**Crawler carriage for inspecting small sewer pipes**

**Who and why**
- Drain survey crews need a small powered carriage that carries a camera along pipes too narrow for their present equipment.
- They let it down a manhole on a line, drive it in on a tether, and pull it back out.

**Goals and targets**
- Passes along a straight, round pipe of 100 mm bore, and works in larger ones.
- At most 280 mm long without camera and tether plug, to turn in at the manhole.
- At most 4.5 kg without camera.
- Carries a 1 kg camera whose centre of mass is up to 80 mm ahead of its connection.
- At least 6 m/min in a 100 mm pipe.
- Tows a light tether with 15 N of drag on a wet floor.
- The driver can steer it back when it climbs the pipe's wall.
- Crosses joint ledges of 4 mm in pipes from 150 mm. Stones and sherds up to 50 mm must not lodge in its running gear.
- If it jams, it is recovered by the tether with up to 2300 N.

**Environment**
- Sewage, grit, wet gloved hands.
- IP68, under 5 m of water. The crew must learn of a leak before water reaches the electrics.
- A worn wheel is changed on site with one hand key.

**Must mate with**
- Tether plug: M30 x 1 outside thread, 17.5 mm spigot, 3 mm key, six contacts. It brings 48 V, a CAN pair and a video pair; the carriage and camera may draw 40 W.
- Camera: locking ring M27 x 1, 17.5 mm plug, 3 mm key, six contacts, 24 V, 10 W.
- Accessories on M5 screws.

**Volume and making**
- 60 a year.
- We are a general machine shop with fitting and test benches. Regular suppliers cover castings, sheet metal, plastics, rubber, gears, heat treatment, plating, springs and electronics.

# The design

Lengths are in mm. X runs towards the tether, Z up from a flat floor. A "station" is a distance sideways from the centre plane.

## What the pipe and the tether ask

The bore sets the cross-section, and recovery sets the strength. I take the worst recovery case as all 2300 N turned across a 100 mm pipe on to one pair of wheels. The wall pushes on each wheel at 36° to the horizontal, so each takes 1150 N across its axle and about 1600 N along it.

## Decisions

**1. Domed wheels, so that the hull fits under the roof.** The wheels are 66 across and 15 deep, and their flank follows the pipe's arc. In a 100 mm bore they touch at about radius 27, and the axles lie 2 below the pipe's centre. The lid's rounded shoulders then reach √(22² + 34.5²) + 8 = 48.9 from the centre, 1.1 inside the wall. Plain cylinders of the same size would ride on their outer edges, lift the axles 13 above the centre and put the lid at 58, through the roof.

**2. Six wheels, not four.** At a 70 pitch the tyres stand 4 apart. Four wheels on the same 140 base would leave 74 between tyres, enough for a 50 mm sherd. The base also carries the camera: 3.2 kg acting 62 behind the front axle balances 1 kg about 200 ahead of it, or some 140 beyond the camera socket.

**3. One motor a side.** Running the sides at different speeds steers the carriage off the wall. A single motor would need clutches or a steering joint for that.

**4. Motors nose to nose on the centre line.** Two 22 mm gearmotors side by side need 44; the gear room is 37 wide. Placed beyond the end axles, they would make 140 + 2 × 62 + 34 of connectors = 298, over the limit. So they face each other across the middle axle, each 1.25 off centre to clear the other side's bevel wheel. They reach station 12.25 and the end axles start at 12.6. Hence stub axles: a through axle would run into a motor.

**5. Bevels to the middle axle, spur gears to the ends.** The 84:1 gearmotor gives 0.6 N m at 80 rpm. A 20:40 bevel pair makes that 0.95 × 2 × 0.6 = 1.14 N m a side at 40 rpm. Against this, 3.65 kg and the camera's 1 kg, wedged in a 100 mm pipe, grip with at most 45.6 N / 0.58 × 0.7 = 55 N, or 1.5 N m at radius 27 for both sides together. The tyres slip before the motors run out, unless seal drag is high. The pinion pushes the motor shaft sideways with 89 N, and 114 N at the current limit; the shaft is rated for 120 N.

Five 35-tooth, module 1 gears a side span the base exactly, and one idler between axles keeps all wheels turning the same way. A chain would need a tensioner.

**6. Each axle is a cartridge.** Axle, bearing, seals and gears are built into a seal cover on the bench and pushed through a 37.5 bore, which the 37 mm gears just pass. The double-row 3002 bearing carries on lines 15 apart. In recovery its inner row takes 1150 × (33.4 − 2.7) / 15 = 2.4 kN of 2.7 kN. Two single-row bearings, 9 wide each, would reach into the gears. A bronze washer takes the 1600 N thrust at 1600 / 148 mm² = 11 MPa.

**7. Gas inside, so that leaks run outward.** An unpressurised hull leaks inward unseen. This one is filled with dry nitrogen to 1 bar, twice the head of 5 m of water, and a sensor on the board reports any fall. On each axle an X-ring holds the gas, and a lip seal outside it keeps off water and grit. One O-ring seals the lid, inside its screws. At 1 bar the lid lifts with about 810 N, 136 N a screw on average. The gas presses 20 nearer the camera than the screws' middle, so the two screws at that end take about 200 N each.

If the regulator failed, a full bottle could burst the hull. So the carriage comes with a filling hose that has a 0.3 restrictor and, after it, a relief valve set to 1.5 bar. The restrictor sits in a 300 bar fitting right at the regulator, so that no hose takes the bottle's pressure. From 200 bar the restrictor passes at most 0.071 mm² × 20 N/mm² × 2.3 g/s per N = 3.3 g/s, or 170 litres a minute. The valve must pass 300 at no more than 2 bar, which also covers a 300 bar bottle. At 2 bar a lid screw takes up to about 400 N, and the lid bends to under 10 MPa. A valve small enough for the lid may not pass that much, and is one more place to leak. Before the hose meets a hull, it is to be tried with the regulator wide open, and its valve with 300 litres of air a minute at no more than 2 bar, as a sound regulator lets through far less than a failed one.

**8. The pull bypasses the contacts.** It runs through the union ring, a bronze bush, the sleeve's collar, the sleeve and a nut inside the wall. The sleeve's thread relief sees 2300 / 81 mm² = 28 MPa from the pull. A flange screwed on from outside would be simpler, but the captive ring covers its screws.

**9. Aluminium hull, stainless hubs and axles.** A stainless hull would add about 2.1 kg and break the mass limit. Tub and lid are 6061-T6, nickel plated, including the O-ring seats. Steel parts that meet sewage are 316.

**10. One board, nothing wired to the lid.** The board stands on the motor brackets and holds converters, motor bridges, CAN, and pressure and tilt sensors. Each connector and motor has a six-wire lead to its own end of the board. The tether's plug has seven ways and fits no other header.

**11. A low bow for the lowering line.** A bare thread would invite a makeshift eye, which the line could unscrew. The bow is stainless and 6 high, where a 100 mm bore leaves 7.5 above the lid. Two M3 screws in thread locker hold it, so it cannot turn. Carriage and camera hang on it with 45.6 N. Each bow is tested with 200 N, over four times that, the way they hang. Taken as a plain beam between its screws, it then bends to some 160 MPa; 316 yields at about 205. The line comes off before a 100 mm pipe, as only 1.5 is left above the bow.

## Making 60 a year

- **Tub, lid, motor brackets, lowering eye:** milled from bar. A casting would need tooling and still have every seat machined.
- **Axles, covers, connectors, bushes:** turned. Seal tracks are ground and hard chromed.
- **Spur gears:** hobbed from 16MnCr5, case-hardened, bores ground.
- **Tyres:** nitrile, moulded on to turned hubs and through eight holes in each, so they cannot peel off whole.
- **Bought:** gearmotors, bevel pairs, bearings, seals, contact inserts, valve, filling hose, fasteners.

## Assembly

1. Press in the dowels. Fit the tether sleeve with its ring, and tighten its nut through the camera hole at the far end.
2. Fit the camera socket.
3. Lower in the idlers and draw their pins to the walls.
4. Screw down the motors on their brackets.
5. Push in the six cartridges; shift the brackets to set bevel backlash.
6. Fit and plug in the board, close the lid, screw on and load-test the lowering eye, fill and leak-test.
7. Fit the wheels.

For service, a wheel comes off with one M6 screw and a 4 mm key, and a cartridge with three more screws, once the gas is let out at the purge plug: at 1 bar it pushes the cartridge out with 110 N. Changing the tether sleeve means clearing the way for its nut's long tool: board, both motors, the middle cartridges and the camera socket come out.

The hubs' hexagons are broached to 12.00–12.05 across flats, and the axles' milled to 11.85–11.90. That leaves 0.05 to 0.10 a side, so any new hub slides on, even with the flats of both pieces 0.02 out of place. With 0.02 a side it might need fitting by hand. The price is up to 1.8° of backlash each way, or 1 at the tread.

## Check against the brief

| Target | Verdict |
|---|---|
| 100 mm bore | Met in a true round bore, with 1.1 to spare; deposits or an oval pipe will stop it. Larger pipes leave more room above and at least 5 under the hull; driving in them is to be tested |
| Length 280 | Met: 245 |
| Mass 4.5 kg | Met by estimate: 3.2 kg, or 3.65 kg by a tally of pieces; to be weighed |
| Camera 1 kg at 80 | Met on a level floor: tips at about 140, with the carriage's centre of mass taken at mid-hull |
| 6 m/min | To be tested: 40 × 2π × 0.027 = 6.8 m/min if the tyres roll at radius 27; below 24 it misses |
| Tow 15 N | To be tested: needs friction of 0.36 with camera |
| Steering | To be tested: the tyres must skid |
| 4 mm ledges | Hull clears by 5 on the flat; the climb is to be tested |
| 50 mm debris | To be tested: a 50 mm stone cannot enter the 4 gap between tyres, but a sherd thinner than that can, and small stones may jam there or behind a wheel. If any lodge, guards must close those gaps before release |
| Recovery 2300 N | To be tested; the bearing's inner row carries 2.4 of its 2.7 kN |
| IP68, 5 m; leak warning | To be tested |
| 48 V, 40 W | To be tested: motors 24 W and camera 10 W leave 6 W for losses and logic. Both motors at their current limit would make it 31 + 10 = 41 W before losses. So the controller holds the two together to 1 A, or 24 W, and to less if losses and logic take over 6 W; only one side at a time can reach its limit |
| Wheel change | To be tested: one key does it, and a new hub has at least 0.05 a side on its hexagon |
| Sewage, grit, wet gloved hands | To be tested: the bare threads for corrosion, the lip seals in grit, and the knurled union ring, 43.5 across and 10 wide, with wet gloves |
| Plug, camera, M5 accessories, lowering line | Plug and camera not shown yet: threads, 17.5 bores, 3 mm keyways and six contacts are as given, but contact layout, key height and spigot length must be checked against the buyer's drawings. The rest is met: six M5 holes in the lid, and a low eye for the line, locked against unscrewing. Each eye is still to be load-tested with 200 N before delivery |

Trade-offs I accept:
- There is no suspension, and no brake beyond shorted motor windings.
- Dragging the carriage back turns the gearboxes backwards, which needs a trial. This one stays open: pressed with 1970 N in recovery, a tyre can grip with 0.7 × 1970 × 0.027 = 37 N m, against the 1.14 a side is rated for. The gearmotor's maker must state what reverse torque and speed it bears; if that is too little, the drive needs a slipping clutch.
- The camera end stands 10 ahead of its tyres, so on a flat floor a ledge over 5 meets the hull first.
- Threads in the hull are bare aluminium and rely on paste or thread locker.

The model below shows neither the filling hose nor the motors' shared limit, which is programmed later.

design.py (build123d, millimetres) builds the pieces and their assembly, and ends with product, the parts list, where each made piece names the folder of its shop programs. Its other words: bodies: what moves as one, the first standing still; joins: how the copies of a body hold; joints: a tree, each at 0 in the pose drawn; couples: gears, screws, belts and cables; rolls: how it runs on the floor; cables: drawn only; order: each copy with the way it comes from, and how far; show: about six seconds of the product at work; along: threaded on before the wire is fixed; yearly: how many are made in a year; spec: the ratings, loads, sizes and flows of such a product; drives: what moves each axis; tools: tool points with their payload. Part 1 of 2:

FILE: design.py
"""Six-wheeled pipe inspection crawler carriage for pipes from 100 mm.

X runs towards the tether coupling, the camera looks along -X, and the left side is at -Y.
"""

import math

from build123d import *


# ---- Hull
HALF_WIDTH = 30
TETHER_END = 98
CAMERA_END = -113
UNDERSIDE = 5
SEAM = 63.5
LID_HEIGHT = 14
CORNER = 5  # chamfer of the upright corners
BEVEL = 7.5  # length of the end bevels
LID_BEVEL_HEIGHT = 9
LID_RADIUS = 8
EDGE = 0.3  # edge break and lead-in
LEAD_IN = 0.5
TETHER_WALL, CAMERA_WALL = 6, 9
ROOM_HALF = 18.5  # half the width of the gear room
ROOM_RADIUS = 6.5
FLOOR = 14
CHANNEL = (112, 25, 1)  # length, width and depth of the guide for the motor brackets
LENGTH = TETHER_END - CAMERA_END
MIDDLE = (TETHER_END + CAMERA_END) / 2
SIDE_WALL = HALF_WIDTH - ROOM_HALF
ROOM_LENGTH = LENGTH - TETHER_WALL - CAMERA_WALL
ROOM_MIDDLE = TETHER_END - TETHER_WALL - ROOM_LENGTH / 2
PLATING = 0.02  # electroless nickel, also in the seats that the O-rings seal on

# ---- O-ring grooves for a 1.5 cord
CORD = 1.5
GROOVE_WIDTH = 2
GROOVE_DEPTH = 1.15
LID_SEAL_OFFSET = 2  # from the gear room to the middle of the groove

# ---- Holes in the lid
LID_SCREWS = [(x, side * 24) for x in (-56, 15.5, 83) for side in (-1, 1)]
LID_SCREW_BORE = (6, 7)  # counterbore
MOUNTS = [(x, side * 19.5) for x in (-82.5, -1.5, 70) for side in (-1, 1)]
PORT_X = 78
PORTS = [(PORT_X, side * 10.5) for side in (-1, 1)]  # fill valve and purge plug
PORT_BORE = (9, 8.5)  # its depth
EYE_X = 86.5  # the lowering eye stands between the ports and the end bevel
EYE_SCREWS = [(EYE_X, side * 12.5) for side in (-1, 1)]
EYE_WIDTH, EYE_FOOT, EYE_HEIGHT = 7, 2, 6  # a 100 mm bore leaves 7.5 above the lid
EYE_BOW = [(5, 4), (8, 0), (16.5, 0), (16.5, EYE_FOOT), (9, EYE_FOOT), (6, EYE_HEIGHT)]  # half its outline, from the opening's roof round to the top
EYE_ROUND = 0.8  # radius of that outline's corners
LOCATOR = (59.5, -6)  # for an accessory's pin
LOCATOR_HOLE = (3, 3.5)  # its depth
LID_POCKET = (172, 31, 7.5)  # room for the board's parts
LID_POCKET_X = -14
DOWELS = [(-96, -25.5), (50, 25.5)]
DOWEL = (3, 8)  # ISO 2338
DOWEL_SEAT = 5.5  # depth in the tub
DOWEL_SLIP = (3.1, 2.8)  # hole in the lid

# ---- Tapped holes: thread, depth of thread, depth of core hole, countersink
PITCH = {2.5: 0.45, 3: 0.5, 4: 0.7, 5: 0.8, 6: 1}
CLEARANCE = {2.5: 2.7, 3: 3.4}
RIM_TAP = (3, 8, 9.5, 3.4)
FLANGE_TAP = (3, 6, 7.5, 3.4)
FLOOR_TAP = (3, 5.3, 6.1, 3)
MOUNT_TAP = (5, 7.5, 9.5, 6)
EYE_TAP = (3, 7, 8.5, 3.4)
AXLE_TAP = (6, 10.5, 13, 8)
PIN_TAP = (6, 8.5, 10.5, 8)

# ---- Axles; a station is a distance from the centre plane
WHEEL_RADIUS = 33
AXLE_Z = WHEEL_RADIUS
AXLE_PITCH = 70
AXLES = [AXLE_PITCH, 0, -AXLE_PITCH]
IDLERS = [AXLE_PITCH / 2, -AXLE_PITCH / 2]
SLIP = 0.02  # comes off a shaft that slides into its bore
RUNNING = 0.04  # comes off one that turns in it
PRESS = 0.03  # is added to a shaft that is pressed in
PLATED_SLIP = SLIP + 2 * PLATING  # comes off a spigot that slides into the tub
END_PLAY = 0.1
BEARING = (15, 32, 13)  # 3002, two rows back to back for the wheel's load and its tilting moment; on a k5 journal in an H7 seat
BEARING_RINGS = (20.4, 20.8)  # where its inner ring ends and its outer ring begins
BEARING_STATION = 19.4  # its inner face
WEB_STATION = BEARING_STATION + BEARING[2]
LIP_STATION = 36.2  # the web's outer face
GEAR_BORE = 8
PRESSURE_TRACK, LIP_TRACK = 17, 22  # the two seals run here, on hard chrome
THRUST_WASHER = (PRESSURE_TRACK + 0.2, LIP_TRACK, 1)  # between the axle's collar and the web; it takes the push of a pipe's wall on the dome
COLLAR_STATION = LIP_STATION + THRUST_WASHER[2]
HEXAGON = 12  # across flats; it drives the wheel
HEXAGON_PLAY = 0.1  # comes off the axle's, so that any new hub slides on
HEXAGON_CORNERS = 13.6
SEAT_STATION = 40.6
AXLE_END = 44.2  # short of the washer and of the screw's head, so that the hub is clamped
KEY = 2  # DIN 6885
KEY_SEAT = KEY - 0.02  # P9, so that the key stays in the axle
KEY_FLOOR = GEAR_BORE / 2 - 1.2  # from the axis
KEY_HUB_DEPTH = 1
SHORT_KEY, LONG_KEY = 6, 12
GEAR_KEY_END = 20.4  # station
JOURNAL_START = GEAR_KEY_END + 0.1  # short of the bearing's face, so that the gear bears on the ring
CLIP_EDGE = 0.6  # shaft beyond a circlip's groove
AXLE_CLIP = dict(groove=7.6, slot=0.9, thick=0.8, lug=3.2, back=1.5, gap=1.8)  # DIN 471 8 x 0.8

# ---- Seal covers: each carries an axle with its bearing, seals and gears, and goes into the wall as one cartridge
COVER_SEAT = 37.5  # the gears pass through it
COVER_SEAT_DEPTH = SIDE_WALL + 1.5  # runs out past the gear room's corner
COVER_D = 51.5
COVER_FLANGE = 3
COVER_BOSS = 36
COVER_BOSS_CHAMFER = 1  # clears the hub's cone
COVER_NOSE = (36.5, 25.6)  # diameter, and the station where the spigot begins
COVER_SEAL_STATION = 27.8
COVER_PCD = 43.5
COVER_SCREWS = 3
WEB_BORE = PRESSURE_TRACK + 0.3  # clears the axle, which runs in its bearing
WEB_RELIEF = (28, 0.2)  # diameter and depth; the web bears on the outer ring alone
X_CORD = 1.78  # the X-ring holds the hull's gas, and the water's head if the gas is gone
X_GROOVE = (PRESSURE_TRACK + 3.2, 2)  # squeezes it by a tenth, and shuts it in on both sides
X_STATION = (WEB_STATION + END_PLAY + WEB_RELIEF[1] + LIP_STATION) / 2
LIP_SEAL = (LIP_TRACK, 30, 4)  # keeps out water and grit, which press it on to its shoulder
SUNK_HEAD = 2.24  # ISO 10642: head over thread

# ---- Spur gears
MODULE = 1
TEETH = 35
PRESSURE_ANGLE = 20
BACKLASH = 0.05  # comes off each gear
GEAR_STATION = 13.2
GEAR_FACE = 5
GEAR_HUB = (19, BEARING_STATION - GEAR_STATION)  # diameter, and length from the inner face; it bears on the inner ring alone
AXLE_GEAR_RECESS = (16, 0.9)  # takes the circlip
IDLER_RECESS = (19.5, 1.4)  # takes the bush's flange and the pin's head
QUENCH_FILLET = 0.5  # in the inside corners of hardened pieces
BUSH_D = 16
BUSH_FLANGE = (18, 0.8)
BUSH_STATION = GEAR_STATION + IDLER_RECESS[1] - BUSH_FLANGE[1]
BUSH_LENGTH = ROOM_HALF - END_PLAY - BUSH_STATION  # it lies under the teeth
PIN_D = 14  # bore of the bush before it is pressed in
PIN_JOURNAL = PIN_D - RUNNING - PRESS  # the thin bush closes in by its interference
PIN_HEAD = (17, 0.9)
PIN_SEAT = 11
PIN_SEAL_STATION = 21.5
PIN_END = 27  # station; short of the screw's head, so that the screw draws the journal's shoulder against the wall
PIN_HEXAGON = 9  # across flats; it stands in the washer, which holds the pin against turning
PIN_HEXAGON_CORNERS = 10.2
PIN_HEXAGON_PLAY = 0.1
IDLER_WASHER = (16, 4, 5)  # side, corner radius and thickness; square, so that it cannot turn in the wall
IDLER_WASHER_PILOT = 8.8  # drilled before broaching
IDLER_WASHER_PLAY = 0.15  # all round, before plating
IDLER_WASHER_SEAT = (IDLER_WASHER[0] + 2 * IDLER_WASHER_PLAY, IDLER_WASHER[1] + IDLER_WASHER_PLAY, IDLER_WASHER[2])  # it lies flush
IDLER_WASHER_STATION = HALF_WIDTH - IDLER_WASHER[2]
PIN_HEXAGON_START = IDLER_WASHER_STATION - EDGE  # under the recess's floor, so that the washer bears on the wall

# ---- Bevel pairs
BEVEL_MODULE = 0.8
PINION_TEETH, CROWN_TEETH = 20, 40  # the teeth press the motor's shaft aside with 89 N at rated torque and 114 N at the limit
BEVEL_FACE = 4
MOTOR_OFFSET = 1.25  # keeps each pinion clear of the other side's bevel wheel
CROWN_STATION = 8.1  # its inner face
CROWN_HUB = 13
PINION_HUB = 9
PINION_FRONT, PINION_BACK = 13, 21.3  # from the middle axle
SET_SCREW_X = 18

# ---- Gearmotors and their brackets
MOTOR_D = 22
MOTOR_X = 23.5  # the gearbox's face, from the middle axle
GEARBOX_LENGTH, CAN_LENGTH, ENCODER_LENGTH = 26, 32, 4
MOTOR_PILOT = (12, 2)
MOTOR_SHAFT = (4, 12)
MOTOR_FLAT = (3.5, 8)  # thickness over the flat, and its length
MOTOR_PCD = 17
MOTOR_TAP = (2.5, 4)
MOTOR_OUTLET = (9, 3, 1.5)  # where the leads leave the encoder
MOTOR_TORQUE, MOTOR_PEAK, MOTOR_RPM = 0.6, 0.77, 80  # N m behind the 84:1 head at the rated 0.5 A, and at the limit of 0.64 A
BRACKET_WIDTH = CHANNEL[1] - 0.1
BRACKET_PLATE = 5.5
BRACKET_REACH = 22  # of the foot and the arm, behind the plate
BRACKET_BASE = FLOOR - CHANNEL[2]
BRACKET_TOP = 50.5
BRACKET_GAP = 23  # between the foot and the arm
BRACKET_LEDGE = 43.5  # under the heads of the floor screws
BRACKET_NECK = 13  # between those heads
BRACKET_NOTCH = 8.5
BRACKET_FILLET = 3
BRACKET_SCREW_X = MOTOR_X - BRACKET_PLATE / 2
BRACKET_SCREW_Y = 9.8
KEY_ACCESS = 3  # for the set screw's key

# ---- Board
BOARD = (112, 33, 1.6)
BOARD_CORNER = 2
BOARD_HOLE = 3.7  # each bracket moves 0.2 either way to set its bevel pair's backlash
POST_X, POST_Y = 38, 8
POST = (5.5, 6, 6, 4.5)  # across flats, height, stud, depth of thread
POST_UNDERCUT = 0.75
BOARD_Z = BRACKET_TOP + POST[1]
BOARD_TOP = BOARD_Z + BOARD[2]
LINK_HEADER = dict(depth=7.6, width=13.9, height=4.8, wall=0.6, plug_in=4.8, plug_out=2)  # JST S6B-PH-K, for the camera
MOTOR_HEADER = dict(depth=4.5, width=10.5, height=3.5, wall=0.5, plug_in=3.5, plug_out=1.1)  # JST B6B-ZR, for a motor; it takes no PH plug
LINK_PITCH, MOTOR_PITCH = 2, 1.5
SUPPLY_HEADER = dict(LINK_HEADER, width=LINK_HEADER["width"] + LINK_PITCH)  # JST S7B-PH-K, for the tether: its plug is too wide for any other header
LINK_PIN_X = 6.25  # from its mouth to its pins
MOTOR_PIN_X = 2.2  # from its outer side to its pins
MOTOR_HEADER_X = 54  # its outer side
SOCKET_Y = 8.2  # the middle of a header's six wires
SUPPLY_Y = SOCKET_Y - LINK_PITCH / 2  # the middle of the tether's header, whose first way stays empty
WAYS = 6
WIRE_D = 0.9

# ---- Wheels
WHEEL_STATION = 31
WHEEL_DEPTH = 15
HUB_FACE_D = 23
HUB_NOSE = 3  # height over the dish
HUB_ROOT = 2  # the dish thickens by this towards the nose, where a wedged wheel bends it most
HUB_PILOT = 11.8  # drilled before broaching
HUB_RIM = (56, 5)  # diameter and height of the dish that backs the rubber
HUB_DISH_D = 37  # where its cone ends
HUB_RECESS = (COVER_D + 1, 2.8)  # clears the seal cover's flange
HUB_FLOOR = (35, SEAT_STATION - WHEEL_STATION)  # seats on the axle
ANCHORS, ANCHOR_D, ANCHOR_PCD = 8, 4.5, 44  # the rubber runs through these holes into a ring behind the dish
ANCHOR_RING = (COVER_BOSS + 2, 2.5)  # that ring's bore, and the height of its face
ANCHOR_DRAFT = 0.5  # of that bore
WASHER_D = 18
WASHER_SUNK = 1.5
WASHER_PROUD = 1.2
WASHER_THICK = WASHER_SUNK + WASHER_PROUD
WASHER_RADIUS = 1
WASHER_BORE = 8.6
SECTORS = 15  # each has three narrow ribs and a wide short one in a forked channel
WIDE_RIB = 8  # degrees
# radius, height, depth of the fine grooves, of the fork, and over the wide rib, and the wide rib's share of its full width
TREAD = [
    (30.5, 0, 0, 0, 0, 1),
    (32.3, 1.2, 0.2, 0.3, 0, 1),
    (WHEEL_RADIUS, 3.2, 0.45, 0.7, 0, 1),
    (32.4, 4.9, 0.5, 0.9, 0, 1),
    (31, 6.5, 0.5, 0.9, 0, 1),
    (28.6, 8.5, 0.5, 1, 0, 1),
    (26.3, 10.2, 0.45, 1, 0.1, 0.9),
    (24.3, 11.4, 0.4, 1.1, 0.6, 0.6),
    (22.5, 12.5, 0.35, 1.2, 1.25, 0.3),
    (20.5, 13.6, 0.3, 1.15, 1.2, 0.3),
    (18.8, 14.4, 0.2, 0.9, 0.95, 0.3),
    (17.6, 14.8, 0.1, 0.4, 0.45, 0.3),
    (16.3, WHEEL_DEPTH, 0, 0, 0, 0.3),
]

# ---- Connectors; heights are from the hull's end face
COUPLING_Z = 39
SLEEVE_SEAT = (20, 4)  # diameter and depth
SHANK_HOLE = (19.8, 17.4, 2)  # behind the seat: diameter, across its two flats, and corner radius; plated, it clears the shank by at least 0.18 all round
SHANK_LAND = (19, TETHER_WALL - 0.1)  # diameter, and how deep it ends; its corners stay out of the hole's radii
SHANK_FLATS = 17  # they hold the sleeve against turning
SHANK_THREAD = (18, 1)
SHANK_LENGTH = 11
SPIGOT_LENGTH = SLEEVE_SEAT[1] - 0.1
SHANK_RELIEF = (16.5, 1.5)
SHANK_SEAL = -2.3
NUT = (24, SHANK_LENGTH - TETHER_WALL)
NUT_SLOT = (3.5, 1.5)  # for a peg socket
INSERT = (13, 9)
INSERT_BACK = -2
INSERT_FRONT = INSERT_BACK + INSERT[1]
INSERT_LIP = (11, 1)
INSERT_MOUTH = 14  # wider than the insert's O-ring
RAMP_ANGLE, RAMP_BLEND = 15, 2  # ISO 3601-2 lead-ins for that ring, and the radius that runs them into the bore
INSERT_KEY = (2, 0.9)  # width and depth of the notch in that lip, which only sets the contacts upright
PLUG_STOP = INSERT_FRONT + INSERT_LIP[1]
PLUG_KEY = (3, 0.8)  # width and depth of the steel keyway that takes a plug's torque; its key enters before its thread bites
PLUG_KEY_RUN_OUT = (19.4, 1.5)  # for the slotting tool
SNAP_RING = dict(groove=13.6, slot=1.1, thick=1, back=1.3, gap=5)  # SB 13 has no lugs, and stays 2.5 from the solder cups
CONTACT_PCD = 5
CONTACT = (1, 2, 3)  # diameter, solder cup, pin
RING_D = 43.5
RING_WIDTH = 10
RING_CHAMFER = 0.7
KNURL_PITCH, KNURL_ANGLE, KNURL_DEPTH = 1.2, 30, 0.4  # DIN 82 RGE 1.2
KNURL_FOOT = 0.95  # share of the pitch that a point's foot takes up
RING_THREAD = (30, 1)  # its pitch
RING_FLANGE = 2.5
RING_RELIEF = (30.5, 2)
RING_BORE = 24.8
RING_BUSH_BORE = 23.5
RING_BUSH_FLANGE = (27.5, 1)  # between the ring and the sleeve's collar
RING_PLAY = 0.15
SLEEVE_D = 24
SLEEVE_LENGTH = 19
SLEEVE_COLLAR = (26, 12)  # diameter, and where it ends
SLEEVE_FOOT = (28, 5.3)  # likewise; backs the whole of the bush's flange
SLEEVE_GROOVE = (21.8, 13.2, 2.65)  # diameter, start and width
SLEEVE_MOUTH = (19.4, 4.5)
SLEEVE_BORE = 17.5
SOCKET_FLANGE = (RING_D, 3)  # camera socket
SOCKET_SEAT = (26, 6)  # diameter, and the spigot's length; the sleeve nut and its peg socket pass this hole
SOCKET_SEAL = -3
SOCKET_PCD = 35  # of its screws, and of the dowel that sets the camera upright
SOCKET_SCREWS = 4
SOCKET_THREAD = (27, 1)
SOCKET_THREAD_END = 10
SOCKET_RELIEF = (25.5, 2)
SOCKET_LENGTH = 15

UP = (Align.CENTER, Align.CENTER, Align.MIN)
DOWN = (Align.CENTER, Align.CENTER, Align.MAX)


# ---- Sketches and features that several pieces share
def corners(rows):
    """The (radius, height) corners of a turned outline, from rows (diameter, height) or (diameter, height, chamfer)."""
    plain = [Vector(row[0] / 2, row[1]) for row in rows]
    points = []
    for k, (row, at) in enumerate(zip(rows, plain)):
        neighbours = (plain[k - 1], plain[(k + 1) % len(plain)])
        points += [at + (other - at).normalized() * row[2] for other in neighbours] if len(row) > 2 else [at]
    return [(point.X, point.Y) for point in points]


def half_section(rows):
    with BuildSketch(Plane.XZ) as section:
        with BuildLine():
            Polyline(corners(rows), close=True)
        make_face()
    return section.sketch


def circle_at(builder, diameter, height):
    return builder.edges().filter_by(GeomType.CIRCLE).sort_by_distance((diameter / 2, 0, height))[0]


def groove(diameter, bottom, start, width):
    """Rows of a square groove; a negative width where the outline runs downward."""
    return [(diameter, start), (bottom, start), (bottom, start + width), (diameter, start + width)]


def seal_groove(diameter, bore, middle):
    """Rows of the groove for an O-ring that seals in a bore."""
    return groove(diameter, bore - 2 * GROOVE_DEPTH, middle - GROOVE_WIDTH / 2, GROOVE_WIDTH)


def tapped_hole(size, thread_depth, core_depth, mouth):
    Cylinder(size / 2, thread_depth, align=DOWN, mode=Mode.SUBTRACT)
    Cylinder((size - PITCH[size]) / 2, core_depth, align=DOWN, mode=Mode.SUBTRACT)
    if mouth > size:
        countersink(size, mouth)


def countersink(hole, mouth):
    Cone(hole / 2, mouth / 2, (mouth - hole) / 2, align=DOWN, mode=Mode.SUBTRACT)


def chamfered_hole(diameter, depth, lead_in=EDGE):
    Cylinder(diameter / 2, depth, align=DOWN, mode=Mode.SUBTRACT)
    countersink(diameter, diameter + 2 * lead_in)


def hub_keyway(bore, start, end, width=KEY, depth=KEY_HUB_DEPTH):
    with Locations((0, 0, start)):
        Box(bore / 2 + depth, width, end - start, align=(Align.MIN, Align.CENTER, Align.MIN), mode=Mode.SUBTRACT)


def hexagon(across):
    with BuildSketch() as section:
        RegularPolygon(across / 2, 6, major_radius=False)
    return section.sketch


def six_flats(across, diameter, start, end):
    """Cuts the end of a shaft down to a hexagon."""
    with BuildSketch(Plane.XY.offset(start)) as waste:
        Circle(diameter / 2)
        add(hexagon(across), mode=Mode.SUBTRACT)
    extrude(waste.sketch, amount=end - start, mode=Mode.SUBTRACT)


def hull_plan(height):
    with BuildSketch(Plane.XY.offset(height)) as plan:
        with Locations((MIDDLE, 0)):
            Rectangle(LENGTH, 2 * HALF_WIDTH)
        chamfer(plan.vertices(), CORNER)
    return plan.sketch


def end_bevels(level, rise):
    """Two wedges in side view: from the end faces, rise away from level, to level."""
    with BuildSketch(Plane.XZ) as wedges:
        for end, way in ((TETHER_END, -1), (CAMERA_END, 1)):
            with BuildLine():
                Polyline((end, level), (end + way * BEVEL, level), (end, level + rise), close=True)
            make_face()
    return wedges.sketch


def lid_seal_line():
    """Length, width and corner radius of the middle of the lid's O-ring."""
    return ROOM_LENGTH + 2 * LID_SEAL_OFFSET, 2 * (ROOM_HALF + LID_SEAL_OFFSET), ROOM_RADIUS + LID_SEAL_OFFSET


def on_axle(x, side, station):
    """A place on an axle, with z pointing out of the hull."""
    return Location((x, side * station, AXLE_Z), (-90 * side, 0, 0))


def on_end(x, height=0):
    """A place on the connectors' axis, with z pointing out of the hull."""
    way = math.copysign(1, x)
    return Location(Plane((x + way * height, 0, COUPLING_Z), x_dir=(0, way, 0), z_dir=(way, 0, 0)))


def upright_on_end(x):
    """Likewise, with x pointing up."""
    return on_end(x) * Rot(0, 0, 90)


def cover_screw_places():
    return [Rot(0, 0, 90 + 360 * k / COVER_SCREWS) * Pos(COVER_PCD / 2, 0) for k in range(COVER_SCREWS)]


def socket_screw_places():
    return [Rot(0, 0, 360 * (k + 0.5) / SOCKET_SCREWS) * Pos(SOCKET_PCD / 2, 0) for k in range(SOCKET_SCREWS)]


SOCKET_DOWEL = Pos(SOCKET_PCD / 2, 0)
FLOOR_SCREWS = [(end * BRACKET_SCREW_X, side * BRACKET_SCREW_Y) for end in (1, -1) for side in (-1, 1)]
POSTS = [(end * POST_X, side * POST_Y) for end in (1, -1) for side in (-1, 1)]


# ---- Hull
def idler_washer_recess():
    side, radius, depth = IDLER_WASHER_SEAT
    with BuildPart() as recess:
        with BuildSketch():
            RectangleRounded(side, side, radius)
        extrude(amount=-depth)
        with BuildSketch():  # lead-in
            RectangleRounded(side + 2 * EDGE, side + 2 * EDGE, radius + EDGE)
        extrude(amount=-EDGE, taper=45)
    return recess.part


def make_tub():
    recess = idler_washer_recess()
    with BuildPart() as tub:
        extrude(hull_plan(UNDERSIDE), amount=SEAM - UNDERSIDE)
        chamfer(tub.edges().filter_by(Plane.XY), EDGE)
        extrude(end_bevels(UNDERSIDE, BEVEL), amount=HALF_WIDTH, both=True, mode=Mode.SUBTRACT)
        with BuildSketch(Plane.XY.offset(SEAM)):  # gear room
            with Locations((ROOM_MIDDLE, 0)):
                RectangleRounded(ROOM_LENGTH, 2 * ROOM_HALF, ROOM_RADIUS)
        extrude(amount=FLOOR - SEAM, mode=Mode.SUBTRACT)
        chamfer(tub.faces().sort_by(Axis.Z)[-1].inner_wires()[0].edges(), EDGE)
        with BuildSketch(Plane.XY.offset(FLOOR)):
            RectangleRounded(CHANNEL[0], CHANNEL[1], ROOM_RADIUS)
        extrude(amount=-CHANNEL[2], mode=Mode.SUBTRACT)
        with BuildSketch(Plane.XY.offset(SEAM)):  # groove of the lid's O-ring
            length, width, radius = lid_seal_line()
            with Locations((ROOM_MIDDLE, 0)):
                RectangleRounded(length + GROOVE_WIDTH, width + GROOVE_WIDTH, radius + GROOVE_WIDTH / 2)
                RectangleRounded(length - GROOVE_WIDTH, width - GROOVE_WIDTH, radius - GROOVE_WIDTH / 2, mode=Mode.SUBTRACT)
        extrude(amount=-GROOVE_DEPTH, mode=Mode.SUBTRACT)
        with Locations(*[(x, y, SEAM) for x, y in LID_SCREWS]):
            tapped_hole(*RIM_TAP)
        with Locations(*[(x, y, SEAM) for x, y in DOWELS]):
            chamfered_hole(DOWEL[0], DOWEL_SEAT)
        with Locations(*[(x, y, BRACKET_BASE) for x, y in FLOOR_SCREWS]):
            tapped_hole(*FLOOR_TAP)
        with Locations(*[on_axle(x, side, HALF_WIDTH) for side in (-1, 1) for x in AXLES]):
            chamfered_hole(COVER_SEAT, COVER_SEAT_DEPTH, LEAD_IN)
            with Locations(*cover_screw_places()):
                tapped_hole(*FLANGE_TAP)
        with Locations(*[on_axle(x, side, HALF_WIDTH) for side in (-1, 1) for x in IDLERS]):
            add(recess, mode=Mode.SUBTRACT)
            with Locations(Location((0, 0, -SIDE_WALL), (180, 0, 0))):  # the pin comes from inside
                chamfered_hole(PIN_SEAT, SIDE_WALL, LEAD_IN)
        with Locations(on_end(TETHER_END)):
            chamfered_hole(*SLEEVE_SEAT, LEAD_IN)
        with BuildSketch(Plane(on_end(TETHER_END))) as opening:
            Circle(SHANK_HOLE[0] / 2)
            Rectangle(SHANK_HOLE[1], 2 * SHANK_HOLE[0], mode=Mode.INTERSECT)
            fillet(opening.vertices(), SHANK_HOLE[2])
        extrude(amount=-TETHER_WALL, mode=Mode.SUBTRACT)
        with Locations(upright_on_end(CAMERA_END)):
            chamfered_hole(SOCKET_SEAT[0], CAMERA_WALL, LEAD_IN)
            with Locations(*socket_screw_places()):
                tapped_hole(*FLANGE_TAP)
            with Locations(SOCKET_DOWEL):
                chamfered_hole(DOWEL[0], DOWEL_SEAT)
    return tub.part


def make_lid():
    with BuildPart() as lid:
        extrude(hull_plan(0), amount=LID_HEIGHT)
        chamfer(lid.edges().group_by(Axis.Z)[0], EDGE)
        with BuildSketch(Plane.YZ) as crown:
            Rectangle(2 * HALF_WIDTH, LID_HEIGHT, align=(Align.CENTER, Align.MIN))
            fillet(crown.vertices().group_by(Axis.Y)[-1], LID_RADIUS)
        extrude(amount=LENGTH, both=True, mode=Mode.INTERSECT)
        extrude(end_bevels(LID_HEIGHT, -LID_BEVEL_HEIGHT), amount=HALF_WIDTH, both=True, mode=Mode.SUBTRACT)
        with BuildSketch():
            with Locations((LID_POCKET_X, 0)):
                RectangleRounded(LID_POCKET[0], LID_POCKET[1], ROOM_RADIUS)
        extrude(amount=LID_POCKET[2], mode=Mode.SUBTRACT)
        with Locations(*[(x, y, LID_HEIGHT) for x, y in LID_SCREWS]):
            CounterBoreHole(CLEARANCE[3] / 2, LID_SCREW_BORE[0] / 2, LID_SCREW_BORE[1])
        with Locations(*[(x, y, LID_HEIGHT) for x, y in PORTS]):
            CounterBoreHole(5 / 2, PORT_BORE[0] / 2, PORT_BORE[1])  # M5
        with Locations(*[(x, y, LID_HEIGHT) for x, y in MOUNTS]):
            tapped_hole(*MOUNT_TAP)
        with Locations(*[(x, y, LID_HEIGHT) for x, y in EYE_SCREWS]):
            tapped_hole(*EYE_TAP)
        with Locations((*LOCATOR, LID_HEIGHT)):
            chamfered_hole(*LOCATOR_HOLE)
        with Locations(*[Location((x, y, 0), (180, 0, 0)) for x, y in DOWELS]):
            chamfered_hole(*DOWEL_SLIP)
    return lid.part


def make_lowering_eye():
    """A low bow across the lid; its two screws keep it from turning."""
    with BuildPart() as eye:
        with BuildSketch(Plane.YZ) as bow:
            with BuildLine():
                Polyline(EYE_BOW + [(-y, z) for y, z in reversed(EYE_BOW)], close=True)
            make_face()
            fillet(bow.vertices(), EYE_ROUND)
        extrude(amount=EYE_WIDTH / 2, both=True)
        chamfer(eye.faces().sort_by(Axis.X)[0].edges() + eye.faces().sort_by(Axis.X)[-1].edges(), EDGE)
        with Locations(*[(0, y, EYE_FOOT) for x, y in EYE_SCREWS]):
            Hole(CLEARANCE[3] / 2)
    return eye.part


# ---- Wheels
def hub_rows():
    dish, seat = WHEEL_DEPTH - HUB_NOSE, WHEEL_DEPTH - WASHER_SUNK
    return [
        (HUB_RIM[0], 0), HUB_RIM, (HUB_DISH_D, dish), (HUB_FACE_D, dish + HUB_ROOT), (HUB_FACE_D, WHEEL_DEPTH), (WASHER_D, WHEEL_DEPTH), (WASHER_D, seat),
        (HUB_PILOT, seat), (HUB_PILOT, HUB_FLOOR[1], LEAD_IN), HUB_FLOOR, HUB_RECESS, (HUB_RECESS[0], 0, EDGE),
    ]


def make_wheel_hub():
    with BuildPart() as hub:
        revolve(half_section(hub_rows()), Axis.Z)
        with BuildSketch():
            RegularPolygon(HEXAGON / 2, 6, major_radius=False)
            with PolarLocations(ANCHOR_PCD / 2, ANCHORS):
                Circle(ANCHOR_D / 2)
        extrude(amount=WHEEL_DEPTH, mode=Mode.SUBTRACT)
    return hub.part


def tread_line(k):
    """The wavy line round the tyre at row k of the tread: an arc over each rib."""
    radius, height, fine, fork, channel, share = TREAD[k]
    before, after = TREAD[max(k - 1, 0)], TREAD[min(k + 1, len(TREAD) - 1)]
    normal = Vector(after[1] - before[1], 0, before[0] - after[0]).normalized()
    narrow = (360 / SECTORS - WIDE_RIB) / 3
    sector = [(-share * WIDE_RIB / 2, fork), (0, channel), (share * WIDE_RIB / 2, fork)]
    sector += [(WIDE_RIB / 2 + step * narrow / 2, 0 if step % 2 else fine) for step in range(1, 6)]
    points = [(Vector(radius, 0, height) - normal * depth).rotate(Axis.Z, 90 + angle + 360 * n / SECTORS) for n in range(SECTORS) for angle, depth in sector]
    return Wire([Edge.make_three_point_arc(points[n], points[n + 1], points[(n + 2) % len(points)]) for n in range(0, len(points), 2)])


def tyre_dome():
    return Solid.make_loft([tread_line(k) for k in range(len(TREAD))])


def tyre_core():
    """What stays free of rubber: the hub, and the room in it for seal cover, axle and washer."""
    (bore, face), floor = ANCHOR_RING, HUB_FLOOR[1]
    with BuildPart() as core:
        revolve(half_section([(0, 0), (HUB_RIM[0], 0), (HUB_RIM[0], face), ANCHOR_RING, (bore - ANCHOR_DRAFT, floor), (HUB_FACE_D, floor), (HUB_FACE_D, WHEEL_DEPTH), (0, WHEEL_DEPTH)]), Axis.Z)
        add(make_wheel_hub())
    return core.part


def make_tyre():
    with BuildPart() as tyre:
        add(tyre_dome())
        add(tyre_core(), mode=Mode.SUBTRACT)
    return tyre.part


def washer_rows():
    top, head = WASHER_THICK, 6 * SUNK_HEAD  # ISO 10642 M6
    return [(WASHER_BORE, 0), (WASHER_D - 0.1, 0, EDGE), (WASHER_D - 0.1, top), (head, top), (WASHER_BORE, top - (head - WASHER_BORE) / 2)]


def make_wheel_washer():
    with BuildPart() as washer:
        revolve(half_section(washer_rows()), Axis.Z)
        fillet(washer.faces().sort_by(Axis.Z)[-1].outer_wire().edges(), WASHER_RADIUS)
    return washer.part


# ---- Axles; their heights are stations
AXLE_CLIP_STATION = GEAR_STATION + AXLE_GEAR_RECESS[1]  # the face that the circlip bears on
AXLE_KINDS = {"axle": (AXLE_CLIP_STATION, SHORT_KEY), "drive axle": (CROWN_STATION, LONG_KEY)}


def axle_rows(clip_station):
    gear_seat, slot = GEAR_BORE - SLIP, AXLE_CLIP["slot"]
    start = clip_station - slot - CLIP_EDGE
    return [
        (0, start), (gear_seat, start, 0.2), *groove(gear_seat, AXLE_CLIP["groove"], clip_station - slot, slot),
        (gear_seat, JOURNAL_START), (BEARING[0], JOURNAL_START, EDGE), (BEARING[0], WEB_STATION),
        (PRESSURE_TRACK, WEB_STATION, EDGE), (PRESSURE_TRACK, COLLAR_STATION),
        (LIP_TRACK, COLLAR_STATION), (LIP_TRACK, SEAT_STATION, EDGE),  # the lip goes on over a fitting sleeve
        (HEXAGON_CORNERS, SEAT_STATION), (HEXAGON_CORNERS, AXLE_END, 0.7), (0, AXLE_END),
    ]


def stub_axle(clip_station, key_length):
    with BuildPart() as axle:
        revolve(half_section(axle_rows(clip_station)), Axis.Z)
        with Locations((0, 0, AXLE_END)):
            tapped_hole(*AXLE_TAP)
        six_flats(HEXAGON - HEXAGON_PLAY, LIP_TRACK, SEAT_STATION, AXLE_END)
        with BuildSketch(Plane.YZ.offset(KEY_FLOOR)):
            with Locations((0, GEAR_KEY_END - key_length / 2)):
                SlotOverall(key_length, KEY_SEAT, rotation=90)
        extrude(amount=KEY, mode=Mode.SUBTRACT)
    return axle.part


def make_axle():
    return stub_axle(*AXLE_KINDS["axle"])


def make_drive_axle():
    return stub_axle(*AXLE_KINDS["drive axle"])


def thrust_washer_rows():
    bore, rim, thick = THRUST_WASHER
    return [(bore, 0), (rim, 0), (rim, thick), (bore, thick)]


def make_thrust_washer():
    with BuildPart() as washer:
        revolve(half_section(thrust_washer_rows()), Axis.Z)
    return washer.part


def cover_rows():
    """Its heights are stations."""
    spigot, flange, end, web = COVER_SEAT - PLATED_SLIP, HALF_WIDTH + COVER_FLANGE, LIP_STATION + LIP_SEAL[2], WEB_STATION + END_PLAY
    relief, depth = WEB_RELIEF
    return [
        (BEARING[1], BEARING_STATION, EDGE), (COVER_NOSE[0], BEARING_STATION, EDGE), COVER_NOSE,
        (spigot, COVER_NOSE[1] + LEAD_IN), *seal_groove(spigot, COVER_SEAT, COVER_SEAL_STATION), (spigot, HALF_WIDTH),
        (COVER_D, HALF_WIDTH, EDGE), (COVER_D, flange, EDGE), (COVER_BOSS, flange), (COVER_BOSS, end, COVER_BOSS_CHAMFER),
        (LIP_SEAL[1], end, EDGE), (LIP_SEAL[1], LIP_STATION), (WEB_BORE, LIP_STATION),
        *groove(WEB_BORE, X_GROOVE[0], X_STATION + X_GROOVE[1] / 2, -X_GROOVE[1]),
        (WEB_BORE, web + depth), (relief, web + depth), (relief, web), (BEARING[1], web),
    ]


def make_seal_cover():
    with BuildPart() as cover:
        revolve(half_section(cover_rows()), Axis.Z)
        with Locations(*[place * Pos(0, 0, HALF_WIDTH + COVER_FLANGE) for place in cover_screw_places()]):
            CounterSinkHole(CLEARANCE[3] / 2, 3 * SUNK_HEAD / 2, counter_sink_angle=90)
    return cover.part


# ---- Gears
def half_tooth(radius, module, teeth):
    """Half the angle that an involute tooth takes up at that radius."""
    pitch, pressure = module * teeth / 2, math.radians(PRESSURE_ANGLE)
    involute = lambda angle: math.tan(angle) - angle
    here = math.acos(min(pitch * math.cos(pressure) / radius, 1))
    return (math.pi * module / 2 - BACKLASH) / (2 * pitch) + involute(pressure) - involute(here)


def tooth_gap(flank, height=0):
    """The gap between two teeth, from (radius, half the gap's angle) along a flank."""
    one = [(r * math.cos(angle), r * math.sin(angle)) for r, angle in flank]
    other = [(x, -y) for x, y in one]
    with BuildSketch(Plane.XY.offset(height)) as gap:
        with BuildLine():
            Polyline(one[1], one[0], other[0], other[1])
            ThreePointArc(one[1:])
            ThreePointArc(other[1:])
            ThreePointArc(one[-1], (flank[-1][0], 0), other[-1])
        make_face()
    return gap.sketch


def flank_radii(module, teeth):
    pitch = module * teeth / 2
    return [pitch - 1.25 * module, max(pitch - 0.85 * module, pitch * math.cos(math.radians(PRESSURE_ANGLE))), pitch + 0.1 * module, pitch + 1.1 * module]


def gear_rows(bore, recess, hub=None):
    tip = MODULE * (TEETH + 2)
    back = [(hub[0], GEAR_FACE), (*hub, EDGE), (bore, hub[1], EDGE)] if hub else [(bore, GEAR_FACE, EDGE)]
    return [(recess[0], 0), (tip, 0, EDGE), (tip, GEAR_FACE, EDGE), *back, (bore, recess[1], 0.2), recess]


GEAR_KINDS = {"axle gear": (GEAR_BORE, AXLE_GEAR_RECESS, GEAR_HUB), "idler gear": (BUSH_D, IDLER_RECESS, None)}


def spur_gear(bore, recess, hub):
    gap = tooth_gap([(r, math.pi / TEETH - half_tooth(r, MODULE, TEETH)) for r in flank_radii(MODULE, TEETH)])
    with BuildPart() as gear:
        revolve(half_section(gear_rows(bore, recess, hub)), Axis.Z)
        fillet(circle_at(gear, *recess), QUENCH_FILLET)
        with BuildSketch():
            with PolarLocations(0, TEETH, 180 / TEETH):
                add(gap)
        extrude(amount=GEAR_FACE, mode=Mode.SUBTRACT)
        if hub:
            fillet(circle_at(gear, hub[0], GEAR_FACE), QUENCH_FILLET)
            hub_keyway(bore, 0, hub[1])
    return gear.part


def make_axle_gear():
    return spur_gear(*GEAR_KINDS["axle gear"])


def make_idler_gear():
    return spur_gear(*GEAR_KINDS["idler gear"])


def bush_rows():
    return [(PIN_D, 0, 0.2), (BUSH_FLANGE[0], 0), BUSH_FLANGE, (BUSH_D + PRESS, BUSH_FLANGE[1]), (BUSH_D + PRESS, BUSH_LENGTH, 0.2), (PIN_D, BUSH_LENGTH, 0.2)]


def make_idler_bush():
    with BuildPart() as bush:
        revolve(half_section(bush_rows()), Axis.Z)
    return bush.part


PIN_NECK = BUSH_STATION - END_PLAY  # station under its head


def pin_rows():
    start, seat = PIN_NECK - PIN_HEAD[1], PIN_SEAT - PLATED_SLIP
    return [
        (0, start), (PIN_HEAD[0], start, 0.2), (PIN_HEAD[0], PIN_NECK), (PIN_JOURNAL, PIN_NECK), (PIN_JOURNAL, ROOM_HALF, 0.2),
        (seat, ROOM_HALF), *seal_groove(seat, PIN_SEAT, PIN_SEAL_STATION), (seat, PIN_HEXAGON_START - LEAD_IN),
        (PIN_HEXAGON_CORNERS, PIN_HEXAGON_START), (PIN_HEXAGON_CORNERS, PIN_END, LEAD_IN), (0, PIN_END),
    ]


def make_idler_pin():
    with BuildPart() as pin:
        revolve(half_section(pin_rows()), Axis.Z)
        with Locations((0, 0, PIN_END)):
            tapped_hole(*PIN_TAP)
        six_flats(PIN_HEXAGON - PIN_HEXAGON_PLAY, PIN_SEAT, PIN_HEXAGON_START, PIN_END)
    return pin.part


def make_idler_washer():
    """Its square keys it in the wall and its hexagon holds the pin, so that one key does the screw up or undoes it."""
    side, radius, thick = IDLER_WASHER
    with BuildPart() as washer:
        with BuildSketch():
            RectangleRounded(side, side, radius)
        extrude(amount=thick)
        chamfer(washer.edges().filter_by(Plane.XY), EDGE)
        with Locations((0, 0, thick)):
            CounterSinkHole(IDLER_WASHER_PILOT / 2, 6 * SUNK_HEAD / 2, counter_sink_angle=90)  # ISO 10642 M6
        with Locations(Rot(180, 0, 0)):
            countersink(IDLER_WASHER_PILOT, IDLER_WASHER_PILOT + 2 * LEAD_IN)
        extrude(hexagon(PIN_HEXAGON), amount=thick, mode=Mode.SUBTRACT)
    return washer.part


def bevel_gear(teeth, mate, front, back, hub, bore, first_gap):
    """A straight bevel gear with its apex at the origin; first_gap is an angle from +X."""
    cone, slant = math.atan2(teeth, mate), BEVEL_MODULE * math.hypot(teeth, mate) / 2
    virtual, toe = teeth / math.cos(cone), 1 - BEVEL_FACE / slant
    heel = lambda over, share=1: (2 * share * (slant * math.sin(cone) + over * math.cos(cone)), share * (slant * math.cos(cone) - over * math.sin(cone)))
    tip, rim, toe_tip = heel(BEVEL_MODULE), heel(-1.6 * BEVEL_MODULE), heel(BEVEL_MODULE, toe)
    dish = toe_tip[0] - 2 * (front - toe_tip[1]) / math.tan(cone)
    slopes = [(math.tan(cone + math.atan((r - BEVEL_MODULE * virtual / 2) / slant)), math.pi / teeth - half_tooth(r, BEVEL_MODULE, virtual) / math.cos(cone)) for r in flank_radii(BEVEL_MODULE, virtual)]
    gap = loft([tooth_gap([(height * slope, angle) for slope, angle in slopes], height).face() for height in (toe_tip[1] - 0.5, rim[1] + 0.5)], ruled=True)
    with BuildPart() as gear:
        revolve(half_section([(bore, front), (dish, front), toe_tip, (*tip, EDGE), rim, (hub, rim[1]), (hub, back, EDGE), (bore, back, EDGE)]), Axis.Z)
        with PolarLocations(0, teeth, first_gap):
            add(gap, mode=Mode.SUBTRACT)
    return gear.part


def make_bevel_wheel():
    """Small enough to pass between the idlers, as its cartridge goes in."""
    back = AXLE_CLIP_STATION - MOTOR_OFFSET
    blank = bevel_gear(CROWN_TEETH, PINION_TEETH, CROWN_STATION - MOTOR_OFFSET, back, CROWN_HUB, GEAR_BORE, 180 / CROWN_TEETH)
    with BuildPart() as wheel:
        add(blank)
        hub_keyway(GEAR_BORE, 0, back)
    return wheel.part


def make_bevel_pinion():
    """The flat in its bore carries the torque, and the flat's end the thrust; the set screw only keeps it on."""
    flat_end, radius = MOTOR_X - MOTOR_SHAFT[1] + MOTOR_FLAT[1], MOTOR_SHAFT[0] / 2
    blank = bevel_gear(PINION_TEETH, CROWN_TEETH, PINION_FRONT, PINION_BACK, PINION_HUB, MOTOR_SHAFT[0], 0)
    with BuildPart() as pinion:
        add(blank)
        with Locations((MOTOR_FLAT[0] - radius, 0, PINION_FRONT)):
            Box(radius / 2, 1.5 * radius, flat_end - PINION_FRONT, align=(Align.MIN, Align.CENTER, Align.MIN))
        with Locations(Location((0, 0, SET_SCREW_X), (0, 90, 0))):
            Cylinder(3 / 2, PINION_HUB, align=UP, mode=Mode.SUBTRACT)  # M3
    return pinion.part


# ---- Gearmotor; z points along its shaft from the gearbox's face, the flat is on +X and the leads leave on -Y
def make_gearbox():
    with BuildPart() as box:
        Cylinder(MOTOR_D / 2, GEARBOX_LENGTH, align=DOWN)
        chamfer(box.edges().filter_by(GeomType.CIRCLE), EDGE)
        Cylinder(MOTOR_PILOT[0] / 2, MOTOR_PILOT[1], align=UP)
        chamfer(box.edges().group_by(Axis.Z)[-1], EDGE)
        with PolarLocations(MOTOR_PCD / 2, 4):
            Cylinder(MOTOR_TAP[0] / 2, MOTOR_TAP[1], align=DOWN, mode=Mode.SUBTRACT)
        Hole(MOTOR_SHAFT[0] / 2 + 0.03, 2 * MOTOR_TAP[1])
    return box.part


MOTOR_LENGTH = GEARBOX_LENGTH + CAN_LENGTH + ENCODER_LENGTH


def make_motor():
    with BuildPart() as motor:
        with Locations((0, 0, -GEARBOX_LENGTH)):
            Cylinder(MOTOR_D / 2, CAN_LENGTH, align=DOWN)
        chamfer(motor.edges().filter_by(GeomType.CIRCLE), EDGE)
        with Locations((0, 0, -MOTOR_LENGTH)):
            Cylinder(MOTOR_D / 2 - 1, ENCODER_LENGTH, align=UP)
        with Locations((0, 0, ENCODER_LENGTH / 2 - MOTOR_LENGTH)):
            Box(MOTOR_OUTLET[0], MOTOR_D / 2 + MOTOR_OUTLET[2], MOTOR_OUTLET[1], align=(Align.CENTER, Align.MAX, Align.CENTER))
    return motor.part


def make_motor_shaft():
    with BuildPart() as shaft:
        with Locations((0, 0, MOTOR_SHAFT[1])):
            Cylinder(MOTOR_SHAFT[0] / 2, MOTOR_SHAFT[1] + 2 * MOTOR_TAP[1], align=DOWN)
        chamfer(shaft.edges().group_by(Axis.Z)[-1], EDGE)
        with Locations((MOTOR_FLAT[0], 0, MOTOR_SHAFT[1])):
            Box(MOTOR_SHAFT[0], MOTOR_SHAFT[0], MOTOR_FLAT[1], align=DOWN, mode=Mode.SUBTRACT)
    return shaft.part


def make_motor_bracket():
    """Stands as the left motor's does; the origin is on the motor's seat, in the hull's centre plane at axle height."""
    base, top, ledge = BRACKET_BASE - AXLE_Z, BRACKET_TOP - AXLE_Z, BRACKET_LEDGE - AXLE_Z
    with BuildPart() as bracket:
        with BuildSketch(Plane.XZ):
            with Locations((-BRACKET_PLATE, base)):
                Rectangle(BRACKET_PLATE + BRACKET_REACH, top - base, align=Align.MIN)
            Rectangle(BRACKET_REACH, BRACKET_GAP, align=(Align.MIN, Align.CENTER), mode=Mode.SUBTRACT)
        extrude(amount=BRACKET_WIDTH / 2, both=True)
        with BuildSketch(Plane.XY.offset(ledge)):  # room for the floor screws' heads
            with Locations(*[(-BRACKET_PLATE, side * (BRACKET_NECK / 2 + BRACKET_NOTCH)) for side in (-1, 1)]):
                RectangleRounded(2 * BRACKET_NOTCH, 2 * BRACKET_NOTCH, BRACKET_FILLET)
        extrude(amount=top - ledge, mode=Mode.SUBTRACT)
        with Locations(*[(BRACKET_SCREW_X - MOTOR_X, side * BRACKET_SCREW_Y, ledge) for side in (-1, 1)]):
            Hole(CLEARANCE[3] / 2)
        with Locations(*[(POST_X - MOTOR_X, side * POST_Y, top) for side in (-1, 1)]):
            Cylinder(3 / 2, top - BRACKET_GAP / 2, align=DOWN, mode=Mode.SUBTRACT)  # M3
        with Locations(Location((0, -MOTOR_OFFSET, 0), (0, 90, 0))):
            Cylinder(MOTOR_PILOT[0] / 2, BRACKET_PLATE, align=DOWN, mode=Mode.SUBTRACT)  # H7 for the gearbox's pilot; the pinion's hub turns free in it
            with PolarLocations(MOTOR_PCD / 2, 2):
                Cylinder(CLEARANCE[2.5] / 2, BRACKET_PLATE, align=DOWN, mode=Mode.SUBTRACT)
        with Locations(Location((SET_SCREW_X - MOTOR_X, 0, 0), (-90, 0, 0))):
            Cylinder(KEY_ACCESS / 2, BRACKET_WIDTH, align=UP, mode=Mode.SUBTRACT)
    return bracket.part

# ---- Connectors
def insert_ramps(length):
    """Rows of the two lead-ins that squeeze the insert's O-ring: out of the snap ring's groove, and at the seat's mouth."""
    slope = math.tan(math.radians(RAMP_ANGLE))
    return [[(INSERT[0], height + (mouth - INSERT[0]) / 2 / slope), (mouth, height)] for mouth, height in ((SNAP_RING["groove"], INSERT_BACK), (INSERT_MOUTH, -length))]


def insert_seat_rows(length):
    """What the sleeve and the camera socket share inside, from the plug's bore down to their inner end."""
    run_out, flank = PLUG_STOP + PLUG_KEY_RUN_OUT[1], INSERT_BACK - SNAP_RING["slot"]  # the snap ring bears on that flank, which stays square
    groove_ramp, mouth_ramp = insert_ramps(length)
    return [
        (SLEEVE_BORE, run_out), (PLUG_KEY_RUN_OUT[0], run_out), (PLUG_KEY_RUN_OUT[0], PLUG_STOP), (INSERT_LIP[0], PLUG_STOP), (INSERT_LIP[0], INSERT_FRONT),
        (INSERT[0], INSERT_FRONT), *groove_ramp, (SNAP_RING["groove"], flank), (INSERT[0], flank), *mouth_ramp,
    ]


def connector_keyways(length):
    hub_keyway(INSERT_LIP[0], INSERT_FRONT, PLUG_STOP, *INSERT_KEY)
    hub_keyway(SLEEVE_BORE, PLUG_STOP, length, *PLUG_KEY)


SHANK_THREAD_START = -SHANK_LAND[1] - SHANK_RELIEF[1]


def sleeve_rows():
    journal, collar, mouth = RING_BUSH_BORE - RUNNING, RING_FLANGE + RING_BUSH_FLANGE[1] + 2 * RING_PLAY, SLEEVE_LENGTH - SLEEVE_MOUTH[1]
    thread, spigot, (land, land_end) = SHANK_THREAD[0], SLEEVE_SEAT[0] - PLATED_SLIP, SHANK_LAND
    bottom, start, width = SLEEVE_GROOVE
    return insert_seat_rows(SHANK_LENGTH) + [
        (thread, -SHANK_LENGTH, 0.7), (thread, SHANK_THREAD_START), (SHANK_RELIEF[0], SHANK_THREAD_START), (SHANK_RELIEF[0], -land_end),
        (land, -land_end, 0.2), (land, -SPIGOT_LENGTH), (spigot, EDGE - SPIGOT_LENGTH), *seal_groove(spigot, SLEEVE_SEAT[0], SHANK_SEAL), (spigot, 0),
        (journal, 0, EDGE), (journal, collar), (SLEEVE_FOOT[0], collar), (*SLEEVE_FOOT, EDGE), (SLEEVE_COLLAR[0], SLEEVE_FOOT[1]),
        (*SLEEVE_COLLAR, 0.4), (SLEEVE_D, SLEEVE_COLLAR[1]),
        (SLEEVE_D, start, 0.2), (bottom, start), (bottom, start + width), (SLEEVE_D, start + width, 0.2), (SLEEVE_D, SLEEVE_LENGTH, 0.6),
        (SLEEVE_MOUTH[0], SLEEVE_LENGTH, EDGE), (SLEEVE_MOUTH[0], mouth), (SLEEVE_BORE, mouth - (SLEEVE_MOUTH[0] - SLEEVE_BORE) / 2),
    ]


def make_coupling_sleeve():
    with BuildPart() as sleeve:
        revolve(half_section(sleeve_rows()), Axis.Z)
        fillet([circle_at(sleeve, *crest) for crest, _ in insert_ramps(SHANK_LENGTH)], RAMP_BLEND)
        connector_keyways(SLEEVE_LENGTH)
        with BuildSketch(Plane.XY.offset(-SPIGOT_LENGTH)):
            Circle(SLEEVE_SEAT[0] / 2)
            Rectangle(2 * SLEEVE_SEAT[0], SHANK_FLATS, mode=Mode.SUBTRACT)
        extrude(amount=SPIGOT_LENGTH - SHANK_LENGTH, mode=Mode.SUBTRACT)
    return sleeve.part


def socket_rows():
    spigot, relief = SOCKET_SEAT[0] - PLATED_SLIP, SOCKET_FLANGE[1] + SOCKET_RELIEF[1]
    return insert_seat_rows(SOCKET_SEAT[1]) + [
        (spigot, -SOCKET_SEAT[1], LEAD_IN), *seal_groove(spigot, SOCKET_SEAT[0], SOCKET_SEAL), (spigot, 0),
        (SOCKET_FLANGE[0], 0, EDGE), (*SOCKET_FLANGE, EDGE), (SOCKET_RELIEF[0], SOCKET_FLANGE[1]), (SOCKET_RELIEF[0], relief),
        (SOCKET_THREAD[0], relief), (SOCKET_THREAD[0], SOCKET_THREAD_END, 0.7), (SLEEVE_D, SOCKET_THREAD_END), (SLEEVE_D, SOCKET_LENGTH, LEAD_IN), (SLEEVE_BORE, SOCKET_LENGTH, LEAD_IN),
    ]


def make_camera_socket():
    with BuildPart() as socket:
        revolve(half_section(socket_rows()), Axis.Z)
        fillet([circle_at(socket, *crest) for crest, _ in insert_ramps(SOCKET_SEAT[1])], RAMP_BLEND)
        connector_keyways(SOCKET_LENGTH)
        with Locations(*[place * Pos(0, 0, SOCKET_FLANGE[1]) for place in socket_screw_places()]):
            CounterSinkHole(CLEARANCE[3] / 2, 3 * SUNK_HEAD / 2, counter_sink_angle=90)
        with Locations(SOCKET_DOWEL):
            Hole(DOWEL_SLIP[0] / 2)
    return socket.part


def ring_rows(knurl_depth=0):
    relief, rim, edge = RING_FLANGE + RING_RELIEF[1], RING_D - 2 * knurl_depth, RING_CHAMFER - knurl_depth
    return [
        (RING_BORE, 0, EDGE), (rim, 0, edge), (rim, RING_WIDTH, edge), (RING_THREAD[0], RING_WIDTH),
        (RING_THREAD[0], relief), (RING_RELIEF[0], relief), (RING_RELIEF[0], RING_FLANGE), (RING_BORE, RING_FLANGE),
    ]


def knurl_point(width, length):
    """A pyramid on a diamond, pointing along +X; its foot is sunk a little into the rim."""
    with BuildPart() as point:
        with BuildSketch(Plane.YZ.offset(RING_D / 2 - 1.1 * KNURL_DEPTH)):
            Polygon((width / 2, 0), (0, length / 2), (-width / 2, 0), (0, -length / 2))
        loft([*point.pending_faces, Vertex(RING_D / 2, 0, 0)], ruled=True)
    return point.part


def make_coupling_ring():
    """The tether plug's union nut, with a diamond knurl from chamfer to chamfer."""
    count, step = round(math.pi * RING_D / KNURL_PITCH), KNURL_PITCH / 2 / math.tan(math.radians(KNURL_ANGLE))
    rows = int((RING_WIDTH - 2 * RING_CHAMFER) / step)
    point = knurl_point(KNURL_FOOT * KNURL_PITCH, KNURL_FOOT * 2 * step)
    with BuildPart() as ring:
        revolve(half_section(ring_rows(KNURL_DEPTH)), Axis.Z)
        with Locations(*[Pos(0, 0, RING_WIDTH / 2 + (k - (rows - 1) / 2) * step) * Rot(0, 0, k * 180 / count) for k in range(rows)]):
            with PolarLocations(0, count):
                add(point)
    return ring.part


def ring_bush_rows():
    seat, top = RING_BORE - 0.1, RING_FLANGE + RING_BUSH_FLANGE[1]
    return [(RING_BUSH_BORE, 0), (seat, 0, 0.2), (seat, RING_FLANGE), (RING_BUSH_FLANGE[0], RING_FLANGE), (RING_BUSH_FLANGE[0], top), (RING_BUSH_BORE, top)]


def make_ring_bush():
    with BuildPart() as bush:
        revolve(half_section(ring_bush_rows()), Axis.Z)
    return bush.part


def nut_rows():
    return [(SHANK_THREAD[0], 0), (NUT[0], 0, EDGE), (*NUT, EDGE), (SHANK_THREAD[0], NUT[1])]


def make_sleeve_nut():
    with BuildPart() as nut:
        revolve(half_section(nut_rows()), Axis.Z)
        with BuildSketch(Plane.XY.offset(NUT[1])):
            with PolarLocations(0, 2, angular_range=180):
                Rectangle(2 * NUT[0], NUT_SLOT[0])
        extrude(amount=-NUT_SLOT[1], mode=Mode.SUBTRACT)
    return nut.part


CONTACT_ANGLES = [15 + 360 * k / WAYS for k in range(WAYS)]
INSERT_SEAL = INSERT_FRONT - 3


def make_contact_insert():
    body = INSERT[0] - 2 * SLIP
    with BuildPart() as insert:
        revolve(half_section([(0, INSERT_BACK), (body, INSERT_BACK), *seal_groove(body, INSERT[0], INSERT_SEAL), (body, INSERT_FRONT, EDGE), (0, INSERT_FRONT)]), Axis.Z)
        with Locations((0, 0, INSERT_BACK - CONTACT[1])):
            with PolarLocations(CONTACT_PCD / 2, WAYS, CONTACT_ANGLES[0]):
                Cylinder(CONTACT[0] / 2, CONTACT[1] + INSERT[1] + CONTACT[2], align=UP)
        with Locations((0, INSERT_LIP[0] / 2 + INSERT_KEY[1] - 0.2, INSERT_FRONT)):  # keys it in the lip
            Box(INSERT_KEY[0] - 0.2, 2.5, INSERT_LIP[1], align=(Align.CENTER, Align.MAX, Align.MIN))
    return insert.part


# ---- Board and its plugs
def make_control_board():
    with BuildPart() as board:
        with BuildSketch():
            RectangleRounded(BOARD[0], BOARD[1], BOARD_CORNER)
            with Locations(*POSTS):
                Circle(BOARD_HOLE / 2, mode=Mode.SUBTRACT)
        extrude(amount=BOARD[2])
    return board.part


def plug_section(width, height, wall):
    with BuildSketch(Plane.YZ) as section:
        with Locations((0, height / 2)):
            Rectangle(width - 2 * wall, height - 2 * wall)
            Rectangle(0.64 * width, height / 2, align=(Align.CENTER, Align.MIN))  # polarising rib
    return section.sketch


def make_board_socket(depth, width, height, wall, plug_in, plug_out):
    """Its mouth looks along +X."""
    with BuildPart() as socket:
        Box(depth, width, height, align=(Align.MAX, Align.CENTER, Align.MIN))
        extrude(plug_section(width, height, wall), amount=-plug_in, mode=Mode.SUBTRACT)
    return socket.part


def make_lead_plug(depth, width, height, wall, plug_in, plug_out):
    with BuildPart() as plug:
        extrude(plug_section(width + PRESS, height, wall), amount=-plug_in)
        with Locations((0, 0, height / 2)):
            Box(plug_out, width, height - 0.3, align=(Align.MIN, Align.CENTER, Align.CENTER))
    return plug.part


def make_standoff():
    with BuildPart() as post:
        across, height, stud, depth = POST
        Cylinder(0.59 * across, height, align=UP)
        chamfer(post.edges().filter_by(GeomType.CIRCLE), 0.08 * across)
        with BuildSketch():
            RegularPolygon(across / 2, 6, major_radius=False, rotation=30)
        extrude(amount=height, mode=Mode.INTERSECT)
        with Locations((0, 0, height)):
            Cylinder(3 / 2, depth, align=DOWN, mode=Mode.SUBTRACT)
        Cylinder(3 / 2 - 0.65 * PITCH[3], POST_UNDERCUT, align=DOWN)
        with Locations((0, 0, -POST_UNDERCUT)):
            Cylinder(3 / 2, stud - POST_UNDERCUT, align=DOWN)
        chamfer(post.edges().group_by(Axis.Z)[0], EDGE)
    return post.part
